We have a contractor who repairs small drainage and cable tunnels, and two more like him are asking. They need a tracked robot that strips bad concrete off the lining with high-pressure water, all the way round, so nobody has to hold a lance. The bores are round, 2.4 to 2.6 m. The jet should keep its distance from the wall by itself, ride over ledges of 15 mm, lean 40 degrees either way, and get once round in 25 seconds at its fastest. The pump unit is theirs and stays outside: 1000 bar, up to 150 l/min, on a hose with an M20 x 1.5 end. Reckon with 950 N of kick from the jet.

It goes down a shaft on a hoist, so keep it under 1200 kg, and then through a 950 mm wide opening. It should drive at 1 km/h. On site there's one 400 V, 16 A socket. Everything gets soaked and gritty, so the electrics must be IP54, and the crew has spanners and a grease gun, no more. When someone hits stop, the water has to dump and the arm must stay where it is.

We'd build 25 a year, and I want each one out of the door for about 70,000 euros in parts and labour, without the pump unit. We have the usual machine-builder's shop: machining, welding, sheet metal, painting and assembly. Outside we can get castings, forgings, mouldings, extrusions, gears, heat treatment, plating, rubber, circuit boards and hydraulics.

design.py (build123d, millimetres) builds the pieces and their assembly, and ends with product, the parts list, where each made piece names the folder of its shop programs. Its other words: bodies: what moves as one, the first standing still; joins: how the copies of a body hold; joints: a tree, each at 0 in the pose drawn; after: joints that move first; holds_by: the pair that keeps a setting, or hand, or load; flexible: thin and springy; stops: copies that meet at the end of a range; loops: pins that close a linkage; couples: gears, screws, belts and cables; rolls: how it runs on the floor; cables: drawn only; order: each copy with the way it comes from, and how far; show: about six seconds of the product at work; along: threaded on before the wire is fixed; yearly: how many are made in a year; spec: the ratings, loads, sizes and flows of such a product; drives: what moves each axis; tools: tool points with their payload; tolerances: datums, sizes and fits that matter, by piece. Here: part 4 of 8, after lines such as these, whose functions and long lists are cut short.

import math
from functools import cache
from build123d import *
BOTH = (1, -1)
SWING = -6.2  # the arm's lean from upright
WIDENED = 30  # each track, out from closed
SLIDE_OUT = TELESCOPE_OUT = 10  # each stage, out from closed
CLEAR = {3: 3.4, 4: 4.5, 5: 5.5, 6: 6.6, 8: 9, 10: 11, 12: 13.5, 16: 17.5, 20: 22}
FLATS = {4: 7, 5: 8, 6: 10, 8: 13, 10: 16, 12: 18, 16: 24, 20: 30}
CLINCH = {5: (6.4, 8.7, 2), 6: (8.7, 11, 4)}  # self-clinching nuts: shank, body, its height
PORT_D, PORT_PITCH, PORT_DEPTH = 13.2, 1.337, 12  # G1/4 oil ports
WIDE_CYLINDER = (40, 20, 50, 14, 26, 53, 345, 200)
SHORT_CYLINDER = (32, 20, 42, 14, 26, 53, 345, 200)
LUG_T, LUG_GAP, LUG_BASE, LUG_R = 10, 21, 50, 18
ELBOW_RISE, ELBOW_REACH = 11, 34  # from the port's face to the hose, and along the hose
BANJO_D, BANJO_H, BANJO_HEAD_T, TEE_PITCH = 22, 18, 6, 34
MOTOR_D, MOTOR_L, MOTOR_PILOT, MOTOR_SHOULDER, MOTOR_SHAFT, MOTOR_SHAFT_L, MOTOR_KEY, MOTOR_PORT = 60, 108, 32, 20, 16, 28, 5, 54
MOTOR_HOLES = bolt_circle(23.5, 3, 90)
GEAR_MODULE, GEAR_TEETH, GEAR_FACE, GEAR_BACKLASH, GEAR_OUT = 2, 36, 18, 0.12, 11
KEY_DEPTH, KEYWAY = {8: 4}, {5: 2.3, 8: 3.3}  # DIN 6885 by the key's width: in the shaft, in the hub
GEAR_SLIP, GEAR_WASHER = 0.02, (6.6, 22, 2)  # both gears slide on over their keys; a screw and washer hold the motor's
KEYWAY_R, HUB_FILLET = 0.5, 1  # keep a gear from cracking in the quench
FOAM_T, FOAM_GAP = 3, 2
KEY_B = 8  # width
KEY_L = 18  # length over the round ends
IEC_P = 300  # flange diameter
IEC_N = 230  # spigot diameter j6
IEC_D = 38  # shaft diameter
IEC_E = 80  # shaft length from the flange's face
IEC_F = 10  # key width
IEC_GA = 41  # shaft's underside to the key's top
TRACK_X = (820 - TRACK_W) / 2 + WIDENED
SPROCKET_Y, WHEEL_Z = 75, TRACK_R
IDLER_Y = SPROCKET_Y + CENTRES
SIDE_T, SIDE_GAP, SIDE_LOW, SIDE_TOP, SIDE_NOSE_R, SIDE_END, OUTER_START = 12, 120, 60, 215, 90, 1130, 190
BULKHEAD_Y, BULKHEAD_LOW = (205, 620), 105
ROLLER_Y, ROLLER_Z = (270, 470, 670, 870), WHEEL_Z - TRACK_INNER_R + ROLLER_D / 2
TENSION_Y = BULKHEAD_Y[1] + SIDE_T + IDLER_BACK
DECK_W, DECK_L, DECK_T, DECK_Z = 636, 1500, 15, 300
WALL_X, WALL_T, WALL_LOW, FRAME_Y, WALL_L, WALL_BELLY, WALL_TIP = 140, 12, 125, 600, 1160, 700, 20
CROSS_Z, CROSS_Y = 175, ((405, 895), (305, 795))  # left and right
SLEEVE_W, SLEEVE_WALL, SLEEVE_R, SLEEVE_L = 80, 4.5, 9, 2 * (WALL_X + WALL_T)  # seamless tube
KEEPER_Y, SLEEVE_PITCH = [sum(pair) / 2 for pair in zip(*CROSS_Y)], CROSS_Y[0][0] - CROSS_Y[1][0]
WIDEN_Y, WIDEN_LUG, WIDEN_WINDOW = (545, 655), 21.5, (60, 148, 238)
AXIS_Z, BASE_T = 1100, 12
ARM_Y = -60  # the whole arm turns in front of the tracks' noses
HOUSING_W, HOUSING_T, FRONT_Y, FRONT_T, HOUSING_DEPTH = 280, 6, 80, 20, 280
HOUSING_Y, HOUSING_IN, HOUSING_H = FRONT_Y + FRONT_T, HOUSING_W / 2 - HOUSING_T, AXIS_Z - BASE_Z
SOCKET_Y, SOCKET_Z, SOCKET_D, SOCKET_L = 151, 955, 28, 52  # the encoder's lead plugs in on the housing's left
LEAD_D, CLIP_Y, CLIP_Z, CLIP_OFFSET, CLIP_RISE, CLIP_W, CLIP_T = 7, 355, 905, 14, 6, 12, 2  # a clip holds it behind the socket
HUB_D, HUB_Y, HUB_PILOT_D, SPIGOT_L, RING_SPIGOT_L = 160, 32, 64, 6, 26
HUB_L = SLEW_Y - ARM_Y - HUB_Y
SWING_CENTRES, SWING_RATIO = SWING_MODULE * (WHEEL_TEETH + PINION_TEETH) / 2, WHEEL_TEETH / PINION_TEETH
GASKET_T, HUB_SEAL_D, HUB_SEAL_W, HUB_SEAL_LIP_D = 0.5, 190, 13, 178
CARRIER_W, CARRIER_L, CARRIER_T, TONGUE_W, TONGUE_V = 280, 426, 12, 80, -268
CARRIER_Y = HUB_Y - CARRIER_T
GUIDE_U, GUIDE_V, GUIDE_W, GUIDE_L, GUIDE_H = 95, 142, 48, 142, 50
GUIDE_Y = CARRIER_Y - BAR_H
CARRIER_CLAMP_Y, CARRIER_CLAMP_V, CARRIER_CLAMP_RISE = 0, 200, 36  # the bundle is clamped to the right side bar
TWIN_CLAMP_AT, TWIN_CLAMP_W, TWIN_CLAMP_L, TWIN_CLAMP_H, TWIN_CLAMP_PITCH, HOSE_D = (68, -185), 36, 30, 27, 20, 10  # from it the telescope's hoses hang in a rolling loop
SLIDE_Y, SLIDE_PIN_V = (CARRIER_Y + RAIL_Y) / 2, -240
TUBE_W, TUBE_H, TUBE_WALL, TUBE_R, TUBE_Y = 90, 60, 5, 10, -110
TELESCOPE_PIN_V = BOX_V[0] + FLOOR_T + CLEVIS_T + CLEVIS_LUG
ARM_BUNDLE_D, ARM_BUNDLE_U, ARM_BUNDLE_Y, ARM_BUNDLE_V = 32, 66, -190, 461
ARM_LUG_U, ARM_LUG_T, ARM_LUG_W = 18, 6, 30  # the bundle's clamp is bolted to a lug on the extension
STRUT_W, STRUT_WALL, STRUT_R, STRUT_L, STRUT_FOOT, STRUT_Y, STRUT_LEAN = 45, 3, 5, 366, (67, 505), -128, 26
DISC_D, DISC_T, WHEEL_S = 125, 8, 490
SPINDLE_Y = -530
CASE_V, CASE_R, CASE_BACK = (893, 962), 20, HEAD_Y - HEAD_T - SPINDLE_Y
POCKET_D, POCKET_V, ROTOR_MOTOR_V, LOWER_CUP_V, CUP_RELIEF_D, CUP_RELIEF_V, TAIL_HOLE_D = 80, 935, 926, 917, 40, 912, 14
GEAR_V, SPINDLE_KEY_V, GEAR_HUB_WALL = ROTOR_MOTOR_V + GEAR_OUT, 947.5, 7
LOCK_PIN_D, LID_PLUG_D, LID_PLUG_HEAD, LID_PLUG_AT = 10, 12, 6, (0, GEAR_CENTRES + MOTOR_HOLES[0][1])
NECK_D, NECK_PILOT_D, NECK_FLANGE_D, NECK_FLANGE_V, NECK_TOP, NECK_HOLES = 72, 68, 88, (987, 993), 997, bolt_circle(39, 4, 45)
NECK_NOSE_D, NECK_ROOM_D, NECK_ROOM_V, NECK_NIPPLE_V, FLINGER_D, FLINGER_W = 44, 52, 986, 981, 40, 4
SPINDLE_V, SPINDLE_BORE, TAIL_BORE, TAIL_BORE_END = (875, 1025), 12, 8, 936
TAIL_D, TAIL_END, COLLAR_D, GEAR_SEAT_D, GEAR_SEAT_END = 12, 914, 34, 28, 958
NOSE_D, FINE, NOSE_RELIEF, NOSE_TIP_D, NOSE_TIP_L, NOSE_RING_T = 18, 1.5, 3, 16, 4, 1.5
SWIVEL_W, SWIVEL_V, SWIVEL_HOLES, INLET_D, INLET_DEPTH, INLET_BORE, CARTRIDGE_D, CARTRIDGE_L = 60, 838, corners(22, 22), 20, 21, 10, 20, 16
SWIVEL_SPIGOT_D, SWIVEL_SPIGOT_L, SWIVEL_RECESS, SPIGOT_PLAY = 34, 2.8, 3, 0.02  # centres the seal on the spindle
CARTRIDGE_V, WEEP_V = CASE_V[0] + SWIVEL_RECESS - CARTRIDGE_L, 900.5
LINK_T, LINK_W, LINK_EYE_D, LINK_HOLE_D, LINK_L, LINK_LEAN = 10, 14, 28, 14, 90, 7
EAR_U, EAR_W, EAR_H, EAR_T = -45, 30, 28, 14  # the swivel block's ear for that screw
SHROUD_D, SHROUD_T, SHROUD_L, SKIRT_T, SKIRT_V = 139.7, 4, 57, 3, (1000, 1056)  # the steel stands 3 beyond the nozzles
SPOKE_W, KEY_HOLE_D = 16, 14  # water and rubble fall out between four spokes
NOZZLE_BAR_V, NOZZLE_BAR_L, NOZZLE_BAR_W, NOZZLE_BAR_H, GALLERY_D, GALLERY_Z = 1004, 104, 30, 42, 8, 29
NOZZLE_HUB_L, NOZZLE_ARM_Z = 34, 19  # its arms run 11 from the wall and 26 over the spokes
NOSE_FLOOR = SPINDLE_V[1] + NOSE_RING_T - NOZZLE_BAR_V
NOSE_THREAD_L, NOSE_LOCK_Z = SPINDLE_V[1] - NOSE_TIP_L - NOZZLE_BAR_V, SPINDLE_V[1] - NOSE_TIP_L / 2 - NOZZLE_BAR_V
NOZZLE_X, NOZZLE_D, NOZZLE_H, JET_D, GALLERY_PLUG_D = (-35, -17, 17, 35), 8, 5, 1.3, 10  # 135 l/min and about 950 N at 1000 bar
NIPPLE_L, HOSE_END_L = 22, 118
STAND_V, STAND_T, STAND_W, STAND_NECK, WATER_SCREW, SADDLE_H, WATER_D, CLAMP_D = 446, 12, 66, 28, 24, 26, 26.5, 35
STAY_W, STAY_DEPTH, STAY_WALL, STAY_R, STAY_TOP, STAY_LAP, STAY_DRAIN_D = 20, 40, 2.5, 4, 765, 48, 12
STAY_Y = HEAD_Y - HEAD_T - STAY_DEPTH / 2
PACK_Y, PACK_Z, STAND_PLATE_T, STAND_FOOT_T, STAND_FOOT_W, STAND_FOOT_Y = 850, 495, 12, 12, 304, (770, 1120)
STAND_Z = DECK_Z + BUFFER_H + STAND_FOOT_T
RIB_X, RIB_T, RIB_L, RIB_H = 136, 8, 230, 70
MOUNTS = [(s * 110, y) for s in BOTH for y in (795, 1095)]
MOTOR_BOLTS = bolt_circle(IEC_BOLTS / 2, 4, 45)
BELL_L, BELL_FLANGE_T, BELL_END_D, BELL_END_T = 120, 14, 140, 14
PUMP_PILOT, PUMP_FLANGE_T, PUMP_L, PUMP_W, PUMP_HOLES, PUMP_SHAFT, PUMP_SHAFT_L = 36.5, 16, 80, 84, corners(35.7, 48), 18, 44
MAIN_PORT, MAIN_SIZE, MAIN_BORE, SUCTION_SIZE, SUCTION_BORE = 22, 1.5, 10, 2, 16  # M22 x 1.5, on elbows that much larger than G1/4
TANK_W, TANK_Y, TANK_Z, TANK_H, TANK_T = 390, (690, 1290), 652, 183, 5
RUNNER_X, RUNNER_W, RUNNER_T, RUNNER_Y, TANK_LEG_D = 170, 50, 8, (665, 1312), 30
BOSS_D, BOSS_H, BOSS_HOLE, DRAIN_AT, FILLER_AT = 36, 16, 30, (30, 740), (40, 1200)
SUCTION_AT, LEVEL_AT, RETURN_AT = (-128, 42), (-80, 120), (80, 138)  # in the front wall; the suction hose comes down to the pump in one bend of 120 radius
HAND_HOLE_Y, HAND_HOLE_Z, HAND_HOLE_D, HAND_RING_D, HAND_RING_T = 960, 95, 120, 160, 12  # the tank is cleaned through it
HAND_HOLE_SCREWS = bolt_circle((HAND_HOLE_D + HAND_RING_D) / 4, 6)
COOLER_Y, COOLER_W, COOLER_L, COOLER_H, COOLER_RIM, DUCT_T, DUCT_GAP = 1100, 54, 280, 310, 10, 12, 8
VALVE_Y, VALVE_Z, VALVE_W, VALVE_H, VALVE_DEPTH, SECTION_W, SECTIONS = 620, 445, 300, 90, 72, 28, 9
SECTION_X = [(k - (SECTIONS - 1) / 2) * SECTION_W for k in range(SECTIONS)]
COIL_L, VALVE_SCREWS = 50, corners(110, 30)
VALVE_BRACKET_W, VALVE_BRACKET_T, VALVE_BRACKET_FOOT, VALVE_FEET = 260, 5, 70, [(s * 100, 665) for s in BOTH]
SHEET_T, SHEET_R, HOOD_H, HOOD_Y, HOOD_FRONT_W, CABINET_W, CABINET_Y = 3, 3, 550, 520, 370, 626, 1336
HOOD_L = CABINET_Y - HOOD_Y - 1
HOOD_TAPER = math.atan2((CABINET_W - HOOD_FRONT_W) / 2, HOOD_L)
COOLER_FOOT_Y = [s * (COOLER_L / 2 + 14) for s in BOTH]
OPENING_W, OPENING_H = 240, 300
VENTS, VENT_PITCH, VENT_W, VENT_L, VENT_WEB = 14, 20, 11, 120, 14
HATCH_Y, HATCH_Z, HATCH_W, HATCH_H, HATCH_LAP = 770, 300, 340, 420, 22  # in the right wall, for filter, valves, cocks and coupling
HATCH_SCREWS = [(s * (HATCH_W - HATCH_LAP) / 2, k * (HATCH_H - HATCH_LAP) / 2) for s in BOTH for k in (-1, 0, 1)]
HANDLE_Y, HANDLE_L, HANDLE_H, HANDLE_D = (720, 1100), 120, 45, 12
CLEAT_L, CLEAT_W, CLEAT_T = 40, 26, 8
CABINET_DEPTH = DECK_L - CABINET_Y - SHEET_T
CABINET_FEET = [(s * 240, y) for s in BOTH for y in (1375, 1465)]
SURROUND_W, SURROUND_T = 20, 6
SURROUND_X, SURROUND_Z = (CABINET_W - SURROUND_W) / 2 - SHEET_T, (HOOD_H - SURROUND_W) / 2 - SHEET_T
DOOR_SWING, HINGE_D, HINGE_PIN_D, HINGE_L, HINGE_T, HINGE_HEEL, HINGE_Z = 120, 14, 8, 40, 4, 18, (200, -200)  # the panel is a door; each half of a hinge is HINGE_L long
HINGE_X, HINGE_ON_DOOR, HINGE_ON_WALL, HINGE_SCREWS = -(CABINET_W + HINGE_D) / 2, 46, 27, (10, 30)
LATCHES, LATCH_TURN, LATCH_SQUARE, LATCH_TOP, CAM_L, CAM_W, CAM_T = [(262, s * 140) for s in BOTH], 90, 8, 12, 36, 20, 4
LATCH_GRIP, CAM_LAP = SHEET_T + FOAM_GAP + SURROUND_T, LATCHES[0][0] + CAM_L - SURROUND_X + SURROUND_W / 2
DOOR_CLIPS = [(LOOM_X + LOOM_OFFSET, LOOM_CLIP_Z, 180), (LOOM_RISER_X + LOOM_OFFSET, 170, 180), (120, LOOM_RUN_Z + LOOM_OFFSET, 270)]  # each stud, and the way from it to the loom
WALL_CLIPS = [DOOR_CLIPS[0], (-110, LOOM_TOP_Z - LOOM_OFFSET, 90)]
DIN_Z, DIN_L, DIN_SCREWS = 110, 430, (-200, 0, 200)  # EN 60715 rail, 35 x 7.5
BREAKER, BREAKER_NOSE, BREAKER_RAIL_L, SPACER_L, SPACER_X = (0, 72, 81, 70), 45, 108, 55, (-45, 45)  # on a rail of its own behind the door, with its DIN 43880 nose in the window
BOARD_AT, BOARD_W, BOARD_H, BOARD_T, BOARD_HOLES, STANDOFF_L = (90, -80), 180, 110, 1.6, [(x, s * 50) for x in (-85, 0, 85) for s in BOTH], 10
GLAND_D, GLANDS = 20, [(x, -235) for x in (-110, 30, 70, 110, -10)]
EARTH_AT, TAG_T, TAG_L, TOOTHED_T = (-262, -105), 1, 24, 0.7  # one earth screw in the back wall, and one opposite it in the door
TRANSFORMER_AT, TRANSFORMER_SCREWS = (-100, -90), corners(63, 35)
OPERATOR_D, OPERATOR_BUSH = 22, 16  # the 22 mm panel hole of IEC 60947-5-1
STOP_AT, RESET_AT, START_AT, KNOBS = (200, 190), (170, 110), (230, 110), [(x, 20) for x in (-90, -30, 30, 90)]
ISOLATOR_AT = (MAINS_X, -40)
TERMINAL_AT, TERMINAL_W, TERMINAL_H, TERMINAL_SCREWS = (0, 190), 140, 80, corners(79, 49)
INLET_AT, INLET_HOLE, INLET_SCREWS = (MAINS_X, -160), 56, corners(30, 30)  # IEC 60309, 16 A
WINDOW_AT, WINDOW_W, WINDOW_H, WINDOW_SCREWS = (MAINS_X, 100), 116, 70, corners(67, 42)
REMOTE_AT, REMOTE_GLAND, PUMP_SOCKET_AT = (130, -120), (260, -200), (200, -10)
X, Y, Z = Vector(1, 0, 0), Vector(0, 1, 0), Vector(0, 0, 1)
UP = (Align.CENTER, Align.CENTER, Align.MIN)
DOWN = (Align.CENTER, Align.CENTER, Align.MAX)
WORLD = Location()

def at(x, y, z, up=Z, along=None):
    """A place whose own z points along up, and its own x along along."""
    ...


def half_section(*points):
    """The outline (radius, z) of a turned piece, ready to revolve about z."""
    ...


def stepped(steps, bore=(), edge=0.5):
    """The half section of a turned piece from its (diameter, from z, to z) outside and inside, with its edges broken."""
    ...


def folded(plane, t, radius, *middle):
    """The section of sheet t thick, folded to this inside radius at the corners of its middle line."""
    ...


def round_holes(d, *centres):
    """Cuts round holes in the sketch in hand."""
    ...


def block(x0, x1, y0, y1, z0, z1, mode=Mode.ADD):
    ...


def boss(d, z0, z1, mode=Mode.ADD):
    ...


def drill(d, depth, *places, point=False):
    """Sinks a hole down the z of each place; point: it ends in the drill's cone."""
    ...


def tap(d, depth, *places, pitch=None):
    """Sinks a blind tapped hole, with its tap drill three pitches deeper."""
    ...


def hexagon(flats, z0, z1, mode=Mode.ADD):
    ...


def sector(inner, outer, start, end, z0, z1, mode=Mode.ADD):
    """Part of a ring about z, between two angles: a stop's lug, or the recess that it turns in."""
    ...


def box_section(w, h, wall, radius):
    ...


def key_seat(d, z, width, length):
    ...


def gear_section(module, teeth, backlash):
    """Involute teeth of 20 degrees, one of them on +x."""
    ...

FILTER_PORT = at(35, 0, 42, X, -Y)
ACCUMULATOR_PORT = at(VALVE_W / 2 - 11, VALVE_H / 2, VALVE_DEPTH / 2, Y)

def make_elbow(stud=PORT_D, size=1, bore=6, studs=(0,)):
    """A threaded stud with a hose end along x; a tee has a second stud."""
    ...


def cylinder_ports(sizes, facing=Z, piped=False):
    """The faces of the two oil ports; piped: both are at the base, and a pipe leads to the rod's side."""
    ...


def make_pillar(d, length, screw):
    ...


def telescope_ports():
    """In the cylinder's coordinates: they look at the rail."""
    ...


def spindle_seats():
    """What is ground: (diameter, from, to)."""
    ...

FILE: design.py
def spindle_section(stock=0):
    (low, top), tip = SPINDLE_V, SPINDLE_V[1] - NOSE_TIP_L
    seats = [(d + 2 * stock, start, end) for d, start, end in spindle_seats()]
    nose = [(NOSE_D - 2.3, seats[3][2], NOZZLE_BAR_V), (NOSE_D, NOZZLE_BAR_V, tip), (NOSE_TIP_D, tip, top)]
    return stepped([*seats[:2], (COLLAR_D, seats[1][2], GEAR_V), *seats[2:], *nose], [(TAIL_BORE, low, top)], 0.3 + stock)


def make_spindle():
    with BuildPart() as shaft:
        revolve(spindle_section(), Axis.Z)
        drill(SPINDLE_BORE, SPINDLE_V[1] - TAIL_BORE_END, (0, 0, SPINDLE_V[1]), point=True)
        key_seat(GEAR_SEAT_D, SPINDLE_KEY_V, KEY_B, KEY_L)
    return shaft.part


def make_gear(teeth, bore, key, hub=0):
    """A spur gear with its keyway and a tooth on +x."""
    with BuildPart() as gear:
        extrude(gear_section(GEAR_MODULE, teeth, GEAR_BACKLASH), GEAR_FACE, dir=Z)
        if hub:
            boss(bore + 2 * GEAR_HUB_WALL, 0, hub)
            fillet(gear.edges().filter_by_position(Axis.Z, GEAR_FACE, GEAR_FACE).filter_by(GeomType.CIRCLE).sort_by(SortBy.LENGTH)[-1], HUB_FILLET)
        boss(bore, 0, hub or GEAR_FACE, Mode.SUBTRACT)
        with BuildSketch():
            RectangleRounded(bore / 2 + KEYWAY[key], key, KEYWAY_R, align=(Align.MIN, Align.CENTER))
        extrude(amount=hub or GEAR_FACE, mode=Mode.SUBTRACT)
    return gear.part


def make_spindle_gear():
    return make_gear(GEAR_TEETH, GEAR_SEAT_D + GEAR_SLIP, KEY_B, GEAR_SEAT_END - GEAR_V)


def make_motor_gear():
    with BuildPart() as gear:
        add(make_gear(GEAR_TEETH, MOTOR_SHAFT + GEAR_SLIP, MOTOR_KEY))
        drill(LOCK_PIN_D + 0.2, GEAR_FACE, *pattern(WORLD, MOTOR_HOLES, GEAR_FACE))
    return gear.part


def ear_hole():
    """On the ear's front, so that the link lies in one plane with the hose."""
    return at(EAR_U, LINK_T / 2, SWIVEL_V + EAR_H / 2, -Y)


def make_swivel_block():
    top = CASE_V[0]
    with BuildPart() as swivel:
        block(-SWIVEL_W / 2, SWIVEL_W / 2, -SWIVEL_W / 2, SWIVEL_W / 2, SWIVEL_V, top)
        block(EAR_U - EAR_W / 2, 0, LINK_T / 2, LINK_T / 2 + EAR_T, SWIVEL_V, SWIVEL_V + EAR_H)
        drill(10, EAR_T, ear_hole())
        boss(SWIVEL_SPIGOT_D - SPIGOT_PLAY, top, top + SWIVEL_SPIGOT_L)
        for d, v in ((CARTRIDGE_D, CARTRIDGE_V), (TAIL_HOLE_D, SPINDLE_V[0] - 2), (INLET_BORE, SWIVEL_V)):
            boss(d, v, top + SWIVEL_SPIGOT_L, Mode.SUBTRACT)
        drill(INLET_D - FINE, INLET_DEPTH + 4, at(0, 0, SWIVEL_V, -Z))
        drill(INLET_D, INLET_DEPTH, at(0, 0, SWIVEL_V, -Z))
        drill(CLEAR[8], top - SWIVEL_V, *pattern(WORLD, SWIVEL_HOLES, top))
    return swivel.part


def make_restraint_link():
    """Its screw lies on z, and the restraint's eye toward +x."""
    with BuildPart() as link:
        with BuildSketch() as outline:
            Rectangle(LINK_L, LINK_W, align=(Align.MIN, Align.CENTER))
            with Locations((0, 0), (LINK_L, 0)):
                Circle(LINK_EYE_D / 2)
            fillet(outline.vertices().filter_by(lambda corner: abs(abs(corner.Y) - LINK_W / 2) < 0.01), LINK_W)
            round_holes(CLEAR[10], (0, 0))
            round_holes(LINK_HOLE_D, (LINK_L, 0))
        extrude(amount=LINK_T)
    return link.part


def make_hose_end():
    with BuildPart() as end:
        revolve(stepped([(INLET_D, 1 - INLET_DEPTH, 0), (16, 0, 62), (24, 62, HOSE_END_L)], edge=1), Axis.Z)
        hexagon(24, 0, 10)
        hexagon(24, 40, 58)
        boss(INLET_BORE, -INLET_DEPTH, HOSE_END_L, Mode.SUBTRACT)
    return end.part


def make_hose_stay():
    with BuildPart() as stay:
        extrude(box_section(STAY_W, STAY_DEPTH, STAY_WALL, STAY_R), STAY_TOP - STAND_V - STAND_T)
    return stay.part


def make_hose_stand():
    """The hose lies on z; the stay stands on its neck, toward +y."""
    with BuildPart() as stand:
        with BuildSketch():
            Rectangle(STAND_W, SADDLE_H + 4, align=(Align.CENTER, Align.MIN))
            Rectangle(STAND_NECK, STAY_Y - SPINDLE_Y + (STAY_DEPTH + STAND_NECK - STAY_W) / 2, align=(Align.CENTER, Align.MIN))
            Circle(CLAMP_D / 2, mode=Mode.SUBTRACT)
            round_holes(STAY_DRAIN_D, (0, STAY_Y - SPINDLE_Y))
        extrude(amount=STAND_T)
        tap(6, 16, *[at(s * WATER_SCREW, 0, STAND_T / 2, -Y) for s in BOTH])
    return stand.part


def make_hose_saddle():
    with BuildPart() as saddle:
        with BuildSketch():
            Rectangle(STAND_W, SADDLE_H, align=(Align.CENTER, Align.MAX))
            Circle(CLAMP_D / 2, mode=Mode.SUBTRACT)
        extrude(amount=STAND_T)
        drill(CLEAR[6], SADDLE_H, *[at(s * WATER_SCREW, 0, STAND_T / 2, Y) for s in BOTH])
    return saddle.part


def make_hose_liner():
    """Its lips flank the clamp; it grips the hose's braid."""
    with BuildPart() as liner:
        revolve(stepped([(CLAMP_D + 5, -3, 0), (CLAMP_D, 0, STAND_T), (CLAMP_D + 5, STAND_T, STAND_T + 3)], [(WATER_D, -3, STAND_T + 3)], 0.8), Axis.Z)
    return liner.part


def make_port_nipple():
    with BuildPart() as nipple:
        boss(PORT_D, 2 - PORT_DEPTH, 0)
        hexagon(17, 0, NIPPLE_L)
        drill(PORT_D, PORT_DEPTH, (0, 0, NIPPLE_L))
        boss(5, -PORT_DEPTH, NIPPLE_L, Mode.SUBTRACT)
    return nipple.part

def make_shroud_floor():
    with BuildPart() as floor:
        with BuildSketch():
            with PolarLocations(0, 2, 45, 180):
                Rectangle(SHROUD_D, SPOKE_W)
            Circle(SHROUD_D / 2 - 1, mode=Mode.INTERSECT)
            Circle(NECK_FLANGE_D / 2)
            round_holes(NECK_NOSE_D + 1, (0, 0))
            round_holes(CLEAR[5], *NECK_HOLES)
        extrude(amount=SHROUD_T)
    return floor.part


def plain_tube(d, wall, length):
    with BuildPart() as tube:
        boss(d, 0, length)
        boss(d - 2 * wall, 0, length, Mode.SUBTRACT)
    return tube.part


def shroud_tube(d, wall, low, length):
    """A hole at the rear lets a socket spanner through to the nozzle bar's lock screw."""
    with BuildPart() as tube:
        add(plain_tube(d, wall, length))
        drill(KEY_HOLE_D, 2 * wall, at(0, d / 2, NOZZLE_BAR_V + NOSE_LOCK_Z - low, Y))
    return tube.part


def make_shroud_wall():
    return shroud_tube(SHROUD_D, SHROUD_T, NECK_TOP, SHROUD_L)


def make_skirt():
    return shroud_tube(SHROUD_D + 0.1 + 2 * SKIRT_T, SKIRT_T, SKIRT_V[0], SKIRT_V[1] - SKIRT_V[0])


def gallery_ends():
    return [at(s * NOZZLE_BAR_L / 2, 0, GALLERY_Z, X * s) for s in BOTH]


def make_nozzle_bar():
    """Screws onto the spindle, by the hexagon in front, until its floor squeezes the copper ring; a screw locks it."""
    with BuildPart() as bar:
        Box(NOZZLE_HUB_L, NOZZLE_BAR_W, NOZZLE_BAR_H, align=UP)
        block(-NOZZLE_BAR_L / 2, NOZZLE_BAR_L / 2, -NOZZLE_BAR_W / 2, NOZZLE_BAR_W / 2, NOZZLE_ARM_Z, NOZZLE_BAR_H)
        hexagon(FLATS[8], NOZZLE_BAR_H, NOZZLE_BAR_H + NOZZLE_H)
        for d, depth in ((SPINDLE_BORE, GALLERY_Z), (NOSE_D - FINE, NOSE_FLOOR), (NOSE_D, NOSE_THREAD_L + 2)):
            drill(d, depth, at(0, 0, 0, -Z))
        drill(4, NOZZLE_BAR_W / 2, at(0, NOZZLE_BAR_W / 2, NOSE_LOCK_Z, Y))
        drill(GALLERY_D, NOZZLE_BAR_L, gallery_ends()[0])
        for d, ends in ((GALLERY_PLUG_D, gallery_ends()), (NOZZLE_D, [at(x, 0, NOZZLE_BAR_H) for x in NOZZLE_X])):
            drill(d - 1, d + 4, *ends)
            drill(d, d + 1, *ends)
    return bar.part


def make_nozzle():
    with BuildPart() as nozzle:
        boss(NOZZLE_D, -NOZZLE_D, 0)
        hexagon(10, 0, NOZZLE_H)
        boss(4, -NOZZLE_D, 1, Mode.SUBTRACT)
        boss(JET_D, 1, NOZZLE_H, Mode.SUBTRACT)
    return nozzle.part


def make_gallery_plug():
    with BuildPart() as plug:
        boss(GALLERY_PLUG_D, -GALLERY_PLUG_D, 0)
        boss(13, 0, 2)
        hexagon(5, -3, 2, Mode.SUBTRACT)
    return plug.part


# ---------------------------------------------------------------- Power pack


def make_stand_foot():
    with BuildPart() as foot:
        with BuildSketch():
            with Locations((0, STAND_FOOT_Y[0])):
                RectangleRounded(STAND_FOOT_W, STAND_FOOT_Y[1] - STAND_FOOT_Y[0], 12, align=(Align.CENTER, Align.MIN))
            round_holes(CLEAR[10], *MOUNTS)
        extrude(amount=STAND_FOOT_T)
    return foot.part


def make_stand_plate():
    with BuildPart() as plate:
        with BuildSketch():
            Circle(STAND_FOOT_W / 2)
            Rectangle(STAND_FOOT_W, PACK_Z - STAND_Z, align=(Align.CENTER, Align.MAX))
            Circle(IEC_N / 2 + 0.1, mode=Mode.SUBTRACT)
            round_holes(CLEAR[12], *MOTOR_BOLTS)
        extrude(amount=STAND_PLATE_T)
    return plate.part


def make_stand_rib():
    with BuildPart() as rib:
        with BuildSketch():
            Polygon((0, 0), (RIB_L, 0), (RIB_L, 10), (30, RIB_H), (0, RIB_H), align=None)
        extrude(amount=RIB_T)
    return rib.part


def make_bell_housing():
    end = BELL_L - BELL_END_T
    with BuildPart() as bell:
        revolve(half_section((104, -5), (IEC_N / 2, -5), (IEC_N / 2, 0), (IEC_P / 2, 0), (IEC_P / 2, BELL_FLANGE_T), (110, BELL_FLANGE_T), (BELL_END_D / 2, end), (BELL_END_D / 2, BELL_L),
                             (PUMP_PILOT / 2 + 0.05, BELL_L), (PUMP_PILOT / 2 + 0.05, end), (52, end), (52, end - 10), (66, end - 10), (104, BELL_FLANGE_T - 4)), Axis.Z)
        drill(CLEAR[12], BELL_FLANGE_T, *pattern(WORLD, MOTOR_BOLTS, BELL_FLANGE_T))
        drill(8, 24, *pattern(WORLD, PUMP_HOLES, BELL_L))
    return bell.part


def make_coupling():
    """In the motor's coordinates; the jaws and the spider lie between the two hubs."""
    end = STAND_PLATE_T + BELL_L - BELL_END_T - 3
    with BuildPart() as coupling:
        revolve(stepped([(70, 25, 62), (80, 62, 95), (56, 95, end)], [(IEC_D, 25, IEC_E + 4), (PUMP_SHAFT + 0.03, IEC_E + 4, end)], 1), Axis.Z)
        block(-IEC_F / 2, IEC_F / 2, 0, IEC_GA - IEC_D / 2 + 0.3, 25, IEC_E, Mode.SUBTRACT)
        block(-3, 3, 0, PUMP_SHAFT / 2 + 2.8, IEC_E, end, Mode.SUBTRACT)
    return coupling.part


def pump_ports():
    return [at(s * PUMP_W / 2, 0, PUMP_L / 2 + 8, X * s, Y) for s in BOTH]


def make_pump():
    with BuildPart() as pump:
        with BuildSketch():
            RectangleRounded(90, 114, 9)
            round_holes(CLEAR[8], *PUMP_HOLES)
        extrude(amount=PUMP_FLANGE_T)
        with BuildSketch():
            RectangleRounded(PUMP_W, 76, 16)
        extrude(amount=PUMP_L)
        boss(PUMP_PILOT, -5, 0)
        boss(PUMP_SHAFT + 0.1, -5, 50.1, Mode.SUBTRACT)
        boss(34.1, 24.95, 45.05, Mode.SUBTRACT)
        drill(MAIN_PORT, PORT_DEPTH, *pump_ports())
    return pump.part


def make_pump_shaft():
    with BuildPart() as shaft:
        revolve(stepped([(PUMP_SHAFT, -PUMP_SHAFT_L, 25), (34, 25, 45), (PUMP_SHAFT, 45, 50)]), Axis.Z)
        block(-2.98, 2.98, 0, PUMP_SHAFT / 2 + 2.5, 3 - PUMP_SHAFT_L, -18)
    return shaft.part


def make_tank_trough():
    side, mid = (TANK_W - TANK_T) / 2, TANK_T / 2
    with BuildPart() as trough:
        extrude(folded(Plane.XZ.offset(-TANK_Y[1]), TANK_T, TANK_T, (-side, TANK_H), (-side, mid), (side, mid), (side, TANK_H)), TANK_Y[1] - TANK_Y[0])
        drill(BOSS_HOLE, TANK_T, (*DRAIN_AT, TANK_T))
        drill(HAND_HOLE_D, TANK_T, at(TANK_W / 2, HAND_HOLE_Y, HAND_HOLE_Z, X))
    return trough.part


def tank_end(*holes):
    with BuildPart() as end:
        with BuildSketch() as outline:
            Rectangle(TANK_W, TANK_H, align=(Align.CENTER, Align.MIN))
            fillet(outline.vertices().group_by(Axis.Y)[0], 2 * TANK_T)
            for centre in holes:
                round_holes(BOSS_HOLE, centre)
        extrude(amount=TANK_T)
    return end.part


def make_tank_front():
    return tank_end(SUCTION_AT, RETURN_AT, LEVEL_AT)


def make_tank_back():
    return tank_end()


def make_tank_lid():
    with BuildPart() as lid:
        with BuildSketch():
            with Locations((0, sum(TANK_Y) / 2)):
                Rectangle(TANK_W, TANK_Y[1] - TANK_Y[0] + 2 * TANK_T)
            round_holes(BOSS_HOLE, FILLER_AT)
        extrude(amount=TANK_T)
    return lid.part


def make_tank_boss():
    with BuildPart() as port:
        revolve(stepped([(BOSS_HOLE - 0.3, -TANK_T, 0), (BOSS_D, 0, BOSS_H)]), Axis.Z)
        boss(MAIN_PORT, -TANK_T, BOSS_H, Mode.SUBTRACT)
    return port.part


def hand_hole_disc(t, screw, open_middle=True):
    with BuildPart() as disc:
        with BuildSketch():
            Circle(HAND_RING_D / 2)
            round_holes(screw, *HAND_HOLE_SCREWS)
            if open_middle:
                round_holes(HAND_HOLE_D, (0, 0))
        extrude(amount=t)
    return disc.part


def make_tank_ring():
    return hand_hole_disc(HAND_RING_T, 6)


def make_tank_gasket():
    return hand_hole_disc(GASKET_T, CLEAR[6])


def make_tank_cover():
    return hand_hole_disc(TANK_T, CLEAR[6], False)


def make_suction_cock():
    """An angle ball valve with a hose end; its lever is on the side."""
    with BuildPart() as cock:
        add(make_elbow(MAIN_PORT, SUCTION_SIZE, SUCTION_BORE))
        with Locations(at(0, 0, SUCTION_SIZE * ELBOW_RISE, -Y)):
            boss(10, 12, 24)
            block(-6, 45, -6, 6, 22, 25)
    return cock.part


def make_tank_runner():
    with BuildPart() as runner:
        with BuildSketch():
            with Locations((0, sum(RUNNER_Y) / 2)):
                RectangleRounded(RUNNER_W, RUNNER_Y[1] - RUNNER_Y[0] + 36, 8)
            round_holes(CLEAR[12], *[(0, y) for y in RUNNER_Y])
        extrude(amount=RUNNER_T)
    return runner.part


def make_tank_leg():
    return make_pillar(TANK_LEG_D, TANK_Z - RUNNER_T - DECK_Z, 12)


def make_screw_in(stud, *steps):
    """A turned unit on a threaded stud: breather, strainer, drain valve or accumulator."""
    with BuildPart() as unit:
        revolve(stepped([(stud, 2 - PORT_DEPTH, 0), *steps], edge=1.5), Axis.Z)
    return unit.part


def make_level_switch():
    """Its float is hinged on a stem in the oil."""
    with BuildPart() as switch:
        revolve(stepped([(8, -125, -115), (19, -115, -90), (8, -90, 2 - PORT_DEPTH), (MAIN_PORT, 2 - PORT_DEPTH, 0), (30, 0, 24)], edge=1), Axis.Z)
    return switch.part


def make_filter():
    """Its stud points to -z, and its can hangs toward -y."""
    with BuildPart() as unit:
        boss(MAIN_PORT, 2 - PORT_DEPTH, 0)
        block(-35, 35, -25, 25, 0, 76)
        with Locations(at(0, -25, 42, -Y)):
            boss(76, 0, 120)
        drill(MAIN_PORT, PORT_DEPTH, FILTER_PORT)
    return unit.part


def cooler_ports():
    return [at(-8, -COOLER_L / 2, z, -Y, Z * s) for z, s in ((COOLER_H - 100, 1), (130, -1))]


def make_cooler():
    with BuildPart() as cooler:
        block(-COOLER_W / 2, COOLER_W / 2, -COOLER_L / 2, COOLER_L / 2, 0, COOLER_H)
        block(-15, 15, -COOLER_L / 2 - 26, COOLER_L / 2 + 26, 0, 5)
        with Locations(at(-COOLER_W / 2, 0, COOLER_H / 2, -X)):
            boss(COOLER_L - 20, 0, 30)  # the fan
            boss(COOLER_L - 30, 10, 30, Mode.SUBTRACT)
            boss(90, 0, 34)
        with Locations(*[(COOLER_W / 2, 0, z) for z in range(20, COOLER_H - 10, 15)]):
            Box(20, COOLER_L - 2 * COOLER_RIM, 8, mode=Mode.SUBTRACT)
        drill(CLEAR[8], 5, *[(0, y, 5) for y in COOLER_FOOT_Y])
        drill(MAIN_PORT, PORT_DEPTH, *cooler_ports())
    return cooler.part


def make_duct():
    with BuildPart() as duct:
        with BuildSketch():
            Rectangle(COOLER_L, COOLER_H - 2)
            Rectangle(COOLER_L - 2 * COOLER_RIM, COOLER_H - 2 - 2 * COOLER_RIM, mode=Mode.SUBTRACT)
        extrude(amount=DUCT_T)
    return duct.part


def valve_ports():
    """Two to each section, with the hose leaving up or down."""
    return [at(x, s * 20, VALVE_DEPTH, Z, Y * s) for x in SECTION_X for s in BOTH]


def coil_ends():
    return [at(x, s * (VALVE_H / 2 + COIL_L), VALVE_DEPTH / 2 - 6, Y * s, X * s) for x in SECTION_X for s in BOTH]


def valve_ends():
    return [at(s * VALVE_W / 2, 0, VALVE_DEPTH / 2, X * s, -Y * s) for s in BOTH]


def make_valve_bank():
    """Its back lies on z = 0, and its spools along y."""
    with BuildPart() as bank:
        Box(VALVE_W, VALVE_H, VALVE_DEPTH, align=UP)
        with Locations(*[(x + s * SECTION_W / 2, 0, VALVE_DEPTH) for x in SECTION_X[::2] for s in BOTH]):
            Box(1, VALVE_H, 4, mode=Mode.SUBTRACT)
        with Locations(*[at(x, 0, VALVE_DEPTH / 2 - 6, Y) for x in SECTION_X]):
            Cylinder(SECTION_W / 2 - 1, VALVE_H + 2 * COIL_L)
        drill(PORT_D, PORT_DEPTH, *valve_ports(), ACCUMULATOR_PORT)
        drill(MAIN_PORT, PORT_DEPTH, *valve_ends())
        drill(8, 14, *pattern(WORLD, VALVE_SCREWS, 0, -Z))
        drill(3, 8, *coil_ends())
    return bank.part


def make_valve_plug():
    with BuildPart() as plug:  # EN 175301-803
        Box(26, 26, 22, align=UP)
        fillet(plug.edges().filter_by(Axis.Z), 3)
        with Locations(at(0, 0, 11, -Y)):
            boss(14, 0, 24)
        boss(3, -6, 0)
    return plug.part


def make_valve_bracket():
    mid, top = VALVE_BRACKET_T / 2, VALVE_Z - DECK_Z + VALVE_H / 2
    with BuildPart() as bracket:
        extrude(folded(Plane.YZ, VALVE_BRACKET_T, VALVE_BRACKET_T + 1, (mid, top), (mid, mid), (VALVE_BRACKET_FOOT, mid)), VALVE_BRACKET_W / 2, both=True)
        drill(CLEAR[10], VALVE_BRACKET_T, *[(x, y - VALVE_Y, VALVE_BRACKET_T) for x, y in VALVE_FEET])
        drill(CLEAR[8], VALVE_BRACKET_T, *[at(x, 0, VALVE_Z - DECK_Z + z, -Y) for x, z in VALVE_SCREWS])
    return bracket.part


# ---------------------------------------------------------------- Hood, cabinet and electrics


def hood_side(s):
    """One side with its half of the front, which the opening is cut from."""
    mid, lean = SHEET_T / 2, math.tan(HOOD_TAPER)
    corner = HOOD_FRONT_W / 2 - mid / math.cos(HOOD_TAPER)
    rear = HOOD_L - mid * math.sin(HOOD_TAPER)
    extrude(folded(Plane.XY, SHEET_T, SHEET_R, (0, mid), (s * (corner + mid * lean), mid), (s * (corner + rear * lean), rear)), HOOD_H - SHEET_T, dir=Z)
    with BuildSketch(Plane.XZ) as opening:
        RectangleRounded(OPENING_W, 2 * OPENING_H, 15)
    extrude(opening.sketch, -SHEET_T, mode=Mode.SUBTRACT)


def make_hood_left():
    with BuildPart() as hood:
        hood_side(-1)
    return hood.part


def right_wall(y, z):
    """A place on the outside of the hood's right wall, with its y upward."""
    along = Vector(math.sin(HOOD_TAPER), math.cos(HOOD_TAPER), 0)
    return at(HOOD_FRONT_W / 2 + (y - HOOD_Y) * math.tan(HOOD_TAPER), y - HOOD_Y, z, along.cross(Z), along)


def make_hood_right():
    with BuildPart() as hood:
        hood_side(1)
        with BuildSketch(right_wall(COOLER_Y, COOLER_H / 2)) as vents:
            with GridLocations(VENT_L + VENT_WEB, VENT_PITCH, 2, VENTS):
                SlotOverall(VENT_L, VENT_W)
        with BuildSketch(right_wall(HATCH_Y, HATCH_Z)) as opening:
            RectangleRounded(HATCH_W - 2 * HATCH_LAP, HATCH_H - 2 * HATCH_LAP, 15)
            with Locations(*HATCH_SCREWS):
                Circle(CLINCH[6][0] / 2)
        for cut in (vents, opening):
            extrude(cut.sketch, 2 * SHEET_T, both=True, mode=Mode.SUBTRACT)
    return hood.part


def make_hatch():
    with BuildPart() as hatch:
        with BuildSketch():
            RectangleRounded(HATCH_W, HATCH_H, 10)
            round_holes(CLEAR[6], *HATCH_SCREWS)
        extrude(amount=SHEET_T)
    return hatch.part


def handle_feet():
    return [(s * HANDLE_L / 2, 0) for s in BOTH]


def make_handle():
    half, top = HANDLE_L / 2, HANDLE_H - HANDLE_D / 2
    with BuildPart() as handle:
        with BuildLine(Plane.XZ):
            FilletPolyline((-half, 0), (-half, top), (half, top), (half, 0), radius=20)
        with BuildSketch(Plane.XY.shift_origin((-half, 0, 0))):
            Circle(HANDLE_D / 2)
        sweep()
        drill(6, 12, *pattern(WORLD, handle_feet(), 0, -Z))
    return handle.part


def make_hood_top():
    with BuildPart() as top:
        with BuildSketch() as outline:
            Polygon((-HOOD_FRONT_W / 2, 0), (HOOD_FRONT_W / 2, 0), (CABINET_W / 2, HOOD_L), (-CABINET_W / 2, HOOD_L), align=None)
            fillet(outline.vertices().group_by(Axis.Y)[0], SHEET_R + SHEET_T)
            round_holes(50, (FILLER_AT[0], FILLER_AT[1] - HOOD_Y))
            round_holes(CLEAR[6], *[(x, y - HOOD_Y) for x, _ in handle_feet() for y in HANDLE_Y])
        extrude(amount=SHEET_T)
    return top.part


def make_cleat():
    with BuildPart() as cleat:
        with BuildSketch():
            Rectangle(CLEAT_W, CLEAT_L)
            round_holes(8, (0, 0))
        extrude(amount=CLEAT_T)
    return cleat.part


def standoff_holes():
    return [(BOARD_AT[0] + x, BOARD_AT[1] + y) for x, y in BOARD_HOLES]


def hinge_holes(x, way):
    """A hinge's half is screwed on above (way = 1) or under its joint."""
    return [(x, z + way * step) for z in HINGE_Z for step in HINGE_SCREWS]


def hinge_wall_holes():
    """On the outside of the cabinet's side."""
    return [at(-CABINET_W / 2, z, CABINET_DEPTH + SHEET_T + HINGE_T - HINGE_ON_WALL, -X) for _, z in hinge_holes(0, -1)]


def clip_studs(clips):
    return [(x, z) for x, z, _ in clips]


def make_cabinet():
    """Its back wall lies on z = 0, and its sides stand up from there."""
    side, mid = (CABINET_W - SHEET_T) / 2, SHEET_T / 2
    with BuildPart() as cabinet:
        extrude(folded(Plane.XZ, SHEET_T, SHEET_R, (-side, CABINET_DEPTH), (-side, mid), (side, mid), (side, CABINET_DEPTH)), HOOD_H / 2 - SHEET_T, both=True)
        for d, places in ((GLAND_D + 0.5, GLANDS), (CLINCH[6][0], [EARTH_AT, *panel_screws(TRANSFORMER_AT, TRANSFORMER_SCREWS)]), (CLINCH[5][0], [(x, DIN_Z) for x in DIN_SCREWS]), (4.2, standoff_holes()), (6, clip_studs(WALL_CLIPS))):
            drill(d, SHEET_T, *pattern(WORLD, places, SHEET_T))
        drill(CLINCH[5][0], SHEET_T, *hinge_wall_holes())
    return cabinet.part


def cabinet_end(*holes):
    with BuildPart() as end:
        with BuildSketch() as outline:
            with Locations((0, CABINET_Y)):
                Rectangle(CABINET_W, CABINET_DEPTH, align=(Align.CENTER, Align.MIN))
            fillet(outline.vertices().group_by(Axis.Y)[0], SHEET_R + SHEET_T)
            for d, places in holes:
                round_holes(d, *places)
        extrude(amount=SHEET_T)
    return end.part


def make_cabinet_floor():
    return cabinet_end((CLEAR[8], CABINET_FEET))


def make_cabinet_roof():
    return cabinet_end()


def surround(t):
    """Lines the cabinet's mouth."""
    with BuildPart() as frame:
        with BuildSketch():
            RectangleRounded(2 * SURROUND_X + SURROUND_W, 2 * SURROUND_Z + SURROUND_W, 2)
            RectangleRounded(2 * SURROUND_X - SURROUND_W, 2 * SURROUND_Z - SURROUND_W, 5, mode=Mode.SUBTRACT)
        extrude(amount=t)
    return frame.part


def make_panel_frame():
    return surround(SURROUND_T)


def panel_screws(centre, screws):
    return [(centre[0] + x, centre[1] + y) for x, y in screws]


def flange_screws():
    return panel_screws(TERMINAL_AT, TERMINAL_SCREWS) + panel_screws(INLET_AT, INLET_SCREWS) + panel_screws(WINDOW_AT, WINDOW_SCREWS)


def spacer_holes():
    return panel_screws(WINDOW_AT, [(x, 0) for x in SPACER_X])


def make_panel():
    with BuildPart() as panel:
        with BuildSketch():
            RectangleRounded(CABINET_W, HOOD_H, 3)
            round_holes(OPERATOR_D + 0.5, STOP_AT, RESET_AT, START_AT, ISOLATOR_AT, PUMP_SOCKET_AT, *KNOBS, *LATCHES)
            round_holes(CLEAR[5], *spacer_holes())
            round_holes(6, *clip_studs(DOOR_CLIPS))
            round_holes(INLET_HOLE, INLET_AT)
            round_holes(GLAND_D + 0.5, REMOTE_GLAND)
            round_holes(CLINCH[5][0], *flange_screws(), *hinge_holes(HINGE_X + HINGE_ON_DOOR, 1))
            round_holes(CLINCH[6][0], EARTH_AT)
            with Locations(TERMINAL_AT):
                RectangleRounded(TERMINAL_W + 1, TERMINAL_H + 1, 1, mode=Mode.SUBTRACT)
            with Locations(WINDOW_AT):
                RectangleRounded(BREAKER[1] + 1, BREAKER_NOSE + 1, 1, mode=Mode.SUBTRACT)
        extrude(amount=SHEET_T)
    return panel.part


def make_hinge_post():
    """The half on the cabinet. The pin lies on z, which points down; the door lies toward +x, and opens toward +y."""
    r = HINGE_D / 2
    with BuildPart() as post:
        revolve(stepped([(HINGE_PIN_D + 2, -30, -26), (HINGE_PIN_D, -26, 0), (HINGE_D, 0, HINGE_L)]), Axis.Z)
        block(1, r - 1, -r - 3, 0, 0, HINGE_L)
        block(r - HINGE_T, r, -HINGE_ON_WALL - 10, -HINGE_T - SHEET_T - 0.5, 0, HINGE_L)
        drill(CLEAR[5], HINGE_T, *[at(r, -HINGE_ON_WALL, z, X) for z in HINGE_SCREWS])
    return post.part


def make_hinge_leaf():
    """Its heel meets the cabinet's side when the door is open."""
    heel = 360 - math.degrees(math.acos(HINGE_D / 2 / HINGE_HEEL)) - DOOR_SWING
    with BuildPart() as leaf:
        boss(HINGE_D, -HINGE_L, -0.05)
        block(0, HINGE_ON_DOOR + 10, -HINGE_T, 0, -HINGE_L, -0.05)
        sector(HINGE_D / 2 - 1, HINGE_HEEL, heel - 35, heel, -HINGE_L, -0.05)
        boss(HINGE_PIN_D + 0.1, -30.1, 0, Mode.SUBTRACT)
        boss(HINGE_PIN_D + 2.1, -30.1, -25.8, Mode.SUBTRACT)
        drill(CLEAR[5], HINGE_T, *[at(HINGE_ON_DOOR, 0, -z, Y) for z in HINGE_SCREWS])
    return leaf.part


def make_latch_body():
    with BuildPart() as body:
        revolve(stepped([(OPERATOR_D, 0.1 - LATCH_GRIP, 0), (28, 0, 7)], [(12.1, 0.1 - LATCH_GRIP, 0), (17.1, 0, 7)]), Axis.Z)
        sector(1, 8.1, 0, LATCH_TURN + 40, -4.1, 0, Mode.SUBTRACT)
    return body.part


def make_latch_spindle():
    """It takes a 10 mm spanner."""
    half = LATCH_SQUARE / 2
    with BuildPart() as spindle:
        boss(17, 0.05, 2)
        boss(12, -LATCH_GRIP, 0.05)
        block(-half, half, -half, half, 0.2 - LATCH_GRIP - CAM_T, 1)
        hexagon(FLATS[6], 1, LATCH_TOP)
        sector(5, 8, 0, 40, -4, 0.05)
        drill(6, 11, at(0, 0, 0.2 - LATCH_GRIP - CAM_T, -Z))
    return spindle.part


def make_latch_nut():
    with BuildPart() as nut:
        hexagon(27, 0, 5)
        boss(OPERATOR_D, 0, 5, Mode.SUBTRACT)
    return nut.part


def make_latch_cam():
    """Its ramp draws the door onto the gasket."""
    with BuildPart() as cam:
        with BuildSketch():
            with Locations(((CAM_L - CAM_W / 2) / 2, 0)):
                SlotOverall(CAM_L + CAM_W / 2, CAM_W)
        extrude(amount=-CAM_T)
        face = cam.faces().sort_by(Axis.Z)[-1]
        chamfer(face.edges(), CAM_T, CAM_T / 2, reference=face)
        Box(LATCH_SQUARE + 0.1, LATCH_SQUARE + 0.1, 2 * CAM_T, mode=Mode.SUBTRACT)
    return cam.part


def make_rail_spacer():
    with BuildPart() as spacer:
        hexagon(8, 0, SPACER_L)
        drill(5, 12, *spacer_ends())
    return spacer.part


def spacer_ends():
    return [at(0, 0, 0, -Z), at(0, 0, SPACER_L)]


def make_ring_tag(d):
    """A crimped ring terminal on z = 0; its lead leaves along x."""
    with BuildPart() as tag:
        with BuildSketch():
            Circle(d)
            Rectangle(TAG_L - 8, 5, align=(Align.MIN, Align.CENTER))
            round_holes(d + 0.4, (0, 0))
        extrude(amount=TAG_T)
        with Locations(at(0, 0, 3.5, X)):
            boss(6.6, TAG_L - 12, TAG_L)
    return tag.part


def make_toothed_washer(d):
    with BuildPart() as washer:  # DIN 6798 A
        with BuildSketch():
            Circle(0.72 * d)
            with PolarLocations(0.75 * d, 12):
                Rectangle(0.3 * d, 0.22 * d)
            round_holes(d + 0.4, (0, 0))
        extrude(amount=TOOTHED_T)
    return washer.part


def make_din_rail(length, screws):
    with BuildPart() as rail:
        with BuildSketch(Plane.YZ):
            half = [(13.5, 0), (13.5, 6.5), (17.5, 6.5), (17.5, 7.5), (12.5, 7.5), (12.5, 1)]
            Polygon(*half, *[(-y, z) for y, z in half[::-1]], align=None)
        extrude(amount=length / 2, both=True)
        drill(CLEAR[5], 1, *[(x, 0, 1) for x in screws])
    return rail.part


def make_switchgear(sizes):
    """A housing whose two catches hook behind the rail's flanges; its terminals lie on the steps above and below."""
    _, width, height, depth = sizes
    half = [(17.5, 7.5), (17.5, 6.5), (16.9, 6.5), (18.2, 4), (19.5, 4), (19.5, 7.5), (height / 2, 7.5), (height / 2, depth - 25), (height / 2 - 18, depth - 25), (height / 2 - 18, depth)]
    with BuildPart() as unit:
        with BuildSketch(Plane.YZ):
            Polygon(*half, *[(-y, z) for y, z in half[::-1]], align=None)
        extrude(amount=width / 2, both=True)
        drill(5, 4, *[((k - (width // 11 - 1) / 2) * 10, s * (height / 2 - 9), depth - 25) for k in range(width // 11) for s in BOTH])
    return unit.part


def make_valve_board():
    with BuildPart() as board:
        with BuildSketch():
            Rectangle(BOARD_W, BOARD_H)
            round_holes(3.2, *BOARD_HOLES)
        extrude(amount=BOARD_T)
    return board.part


def make_gland():
    with BuildPart() as gland:
        revolve(stepped([(GLAND_D, -9, 0), (18, 0, 10), (22, 10, 24)], edge=1), Axis.Z)
        hexagon(24, 0, 4)
        boss(13, -9, 24, Mode.SUBTRACT)
    return gland.part


def make_gland_nut():
    with BuildPart() as nut:
        hexagon(24, 0, 4)
        boss(GLAND_D, 0, 4, Mode.SUBTRACT)
    return nut.part


def make_transformer():
    with BuildPart() as transformer:
        block(-75, 75, -45, 45, 0, 3)
        block(-75, 75, -24, 24, 3, 128)
        block(-48, 48, -45, 45, 30, 102)
        fillet(transformer.edges().filter_by(Axis.Z).filter_by(lambda edge: edge.length == 72 and abs(edge.center().Y) > 40), 12)
        drill(CLEAR[6], 3, *pattern(WORLD, TRANSFORMER_SCREWS, 3))
    return transformer.part


def make_operator(d, height, grip=0):
    with BuildPart() as operator:
        revolve(stepped([(OPERATOR_D, -OPERATOR_BUSH, 0), (30, 0, 8), (20, 8, 14), (d, 14, height)], edge=1.5), Axis.Z)
        if grip:
            block(-4, 4, -d / 2, d / 2, height - 2, height + grip)
    return operator.part


def make_operator_body(width, depth):
    """What is screwed on behind the panel."""
    with BuildPart() as body:
        hexagon(28, 0, 8)
        block(-width / 2, width / 2, -22, 22, 8, depth)
        drill(OPERATOR_D, OPERATOR_BUSH - 1, at(0, 0, 0, -Z))
    return body.part


def make_terminal():
    with BuildPart() as terminal:
        with BuildSketch():
            RectangleRounded(TERMINAL_W + 32, TERMINAL_H + 32, 7)
            round_holes(CLEAR[5], *TERMINAL_SCREWS)
        extrude(amount=6)
        Box(TERMINAL_W, TERMINAL_H, 35, align=DOWN)
        block(-60, 60, -12, 36, 5, 6, Mode.SUBTRACT)
        with Locations((0, -30, 6)):
            with GridLocations(21, 0, 6, 1):
                Box(15, 12, 2)
    return terminal.part


def make_inlet():
    with BuildPart() as inlet:
        with BuildSketch():
            RectangleRounded(75, 75, 7)
            round_holes(CLEAR[5], *INLET_SCREWS)
        extrude(amount=6)
        boss(INLET_HOLE - 2, -28, 0)
        boss(62, 6, 48)
        boss(56, 11, 48, Mode.SUBTRACT)
        with PolarLocations(13.25, 5, -90):
            boss(5, 11, 46)
    return inlet.part


def make_window():
    with BuildPart() as flap:
        with BuildSketch():
            RectangleRounded(WINDOW_W + 32, WINDOW_H + 28, 7)
            round_holes(CLEAR[5], *WINDOW_SCREWS)
        extrude(amount=6)
        Box(WINDOW_W + 4, WINDOW_H + 4, 16, align=UP)
        Box(WINDOW_W, WINDOW_H, 14, align=UP, mode=Mode.SUBTRACT)
    return flap.part


def make_remote():
    with BuildPart() as remote:
        Box(190, 110, 55, align=UP)
        fillet(remote.edges().filter_by(Axis.Z), 14)
        with Locations(*[(x, -12, 55) for x in (-66, -22, 22, 66)]):
            boss(24, 0, 8)
            boss(9, 0, 34)
        with Locations((0, 30, 55)):
            boss(30, 0, 20)
    return remote.part


def make_eye_bolt():
    with BuildPart() as eye:  # DIN 580, M10
        boss(10, -17, 0)
        boss(25, 0, 8)
        with Locations(at(0, 0, 22.5, X)):
            Torus(17.5, 5)
    return eye.part


# ---------------------------------------------------------------- Where the copies go


def copies(name, piece):
    return [place * piece for place in PLACES[name]]


def pattern(place, points, z=0, up=Z):
    return [place * at(x, y, z, up) for x, y in points]


def over_banjos(ports):
    return [port * Pos(0, 0, BANJO_H) for port in ports]


def side(s, x, y, z, up=X, along=None):
    """A place on the left (s = 1) or right side frame, whose x points inboard."""
    turned = lambda v: v and Vector(s * v.X, v.Y, v.Z)
    return at(s * (x - TRACK_X), y, z, turned(up), turned(along))


def upright(s, x, t, y=0, z=0):
    """A plate drawn in y and z, from x to x + t on a side frame."""
    return at(s * (x + t / 2 - TRACK_X) - t / 2, y, z, X)


def both_ends(places, reach):
    return [place * at(0, 0, end * reach, Z * end) for place in places for end in BOTH]


SIDES = ("left", "right")
DRIVES = [side(s, 0, SPROCKET_Y, WHEEL_Z, X, Y * s) for s in BOTH]
ROLLERS = [at(-s * TRACK_X, y, ROLLER_Z, X) for s in BOTH for y in ROLLER_Y]
IDLERS = [at(-s * TRACK_X, IDLER_Y, WHEEL_Z, X) for s in BOTH]
TENSIONERS = [side(s, 0, TENSION_Y, WHEEL_Z, Y, -X) for s in BOTH]
PISTONS = [side(s, 0, BULKHEAD_Y[1] + SIDE_T, WHEEL_Z, Y) for s in BOTH]
KEEPERS = [at(s * SLEEVE_L / 2, y, CROSS_Z, X * s) for s in BOTH for y in KEEPER_Y]
WIDENERS = [at(s * (WALL_X - WIDEN_LUG), y, CROSS_Z, Z, -X * s) for s, y in zip(BOTH, WIDEN_Y)]
WIDENER_RODS = [place * Pos(WIDENED, 0, 0) for place in WIDENERS]
WIDENER_EYES = [eye for base, rod in zip(WIDENERS, WIDENER_RODS) for eye in (base, rod * Pos(WIDE_CYLINDER[6], 0, 0) * Rot(0, 0, 180))]


def lugs(eyes, height):
    """Two lugs at each eye, whose pin lies along y and whose lugs stand on what lies toward -x."""
    return [eye * at(-height, y, 0, Y, Z) for eye in eyes for y in (-LUG_GAP / 2 - LUG_T, LUG_GAP / 2)]


ARM = Pos(0, ARM_Y, AXIS_Z) * Rot(0, SWING, 0)


def arm(u, y, v, up=Z, along=None):
    return ARM * at(u, y, v, up, along)


def housing(y):
    """A place on the turntable's axis, with its z to the rear and its y upward."""
    return at(0, y, AXIS_Z, Y, -X)


HOUSING_COVER = housing(HOUSING_Y + HOUSING_DEPTH + FOAM_GAP)
FRONT = at(0, FRONT_Y, AXIS_Z, -Y)

HUB = arm(0, HUB_Y, 0, Y)
SLEWING_RING = HUB * Pos(0, 0, HUB_L)
GEARBOX = FRONT * Pos(0, -SWING_CENTRES, -FRONT_T)
ENCODER = FRONT * Pos(0, 0, -FRONT_T)
GEAR_COVER = FRONT * Pos(0, 0, GASKET_T)
SOCKET = at(-HOUSING_W / 2, SOCKET_Y, SOCKET_Z, -X)
LEAD_CLIP = at(-HOUSING_W / 2, CLIP_Y, CLIP_Z, -X, -Y)


def front_face(y):
    """A plate drawn in u and v, which grows from y toward the viewer."""
    return arm(0, y, 0, -Y)


def on_tube(s, v):
    """A place on the tube's axis; for s = -1 it is turned over, left for right."""
    return arm(0, TUBE_Y, v, Z * s, X * s)


GUIDES = [arm(s * GUIDE_U, GUIDE_Y, v * GUIDE_V, -Y, X * s) for s in BOTH for v in BOTH]
SLIDER = arm(0, SLIDE_Y, SLIDE_PIN_V, Y, Z)
SLIDE_EYES = [SLIDER, SLIDER * Pos(SHORT_CYLINDER[6] + SLIDE_OUT, 0, 0)]
TELESCOPE = arm(0, TUBE_Y, TELESCOPE_PIN_V, X, Z)
SLIDE_PORTS = [SLIDER * port * Rot(0, 0, turn) for port, turn in zip(cylinder_ports(SHORT_CYLINDER, Y), (0, 180))]
TELESCOPE_PORTS = [TELESCOPE * port * Rot(0, 0, 180) for port in telescope_ports()]
STRUTS = [arm(s * STRUT_FOOT[0], STRUT_Y, STRUT_FOOT[1]) * Rot(0, s * STRUT_LEAN, 0) for s in (-1, 1)]
FORKS = [place * Pos(0, 0, STRUT_L + DISC_T) for place in STRUTS]
WHEELS = [place * at(0, 0, WHEEL_S, -Y) for place in STRUTS]
CARRIER_CLAMP = arm(CARRIER_W / 2, CARRIER_CLAMP_Y, CARRIER_CLAMP_V, X, Z)
TWIN_CLAMP = front_face(CARRIER_Y) * Pos(*TWIN_CLAMP_AT)
ARM_CLAMP = arm(ARM_LUG_U, ARM_BUNDLE_Y, ARM_BUNDLE_V, X, Z)
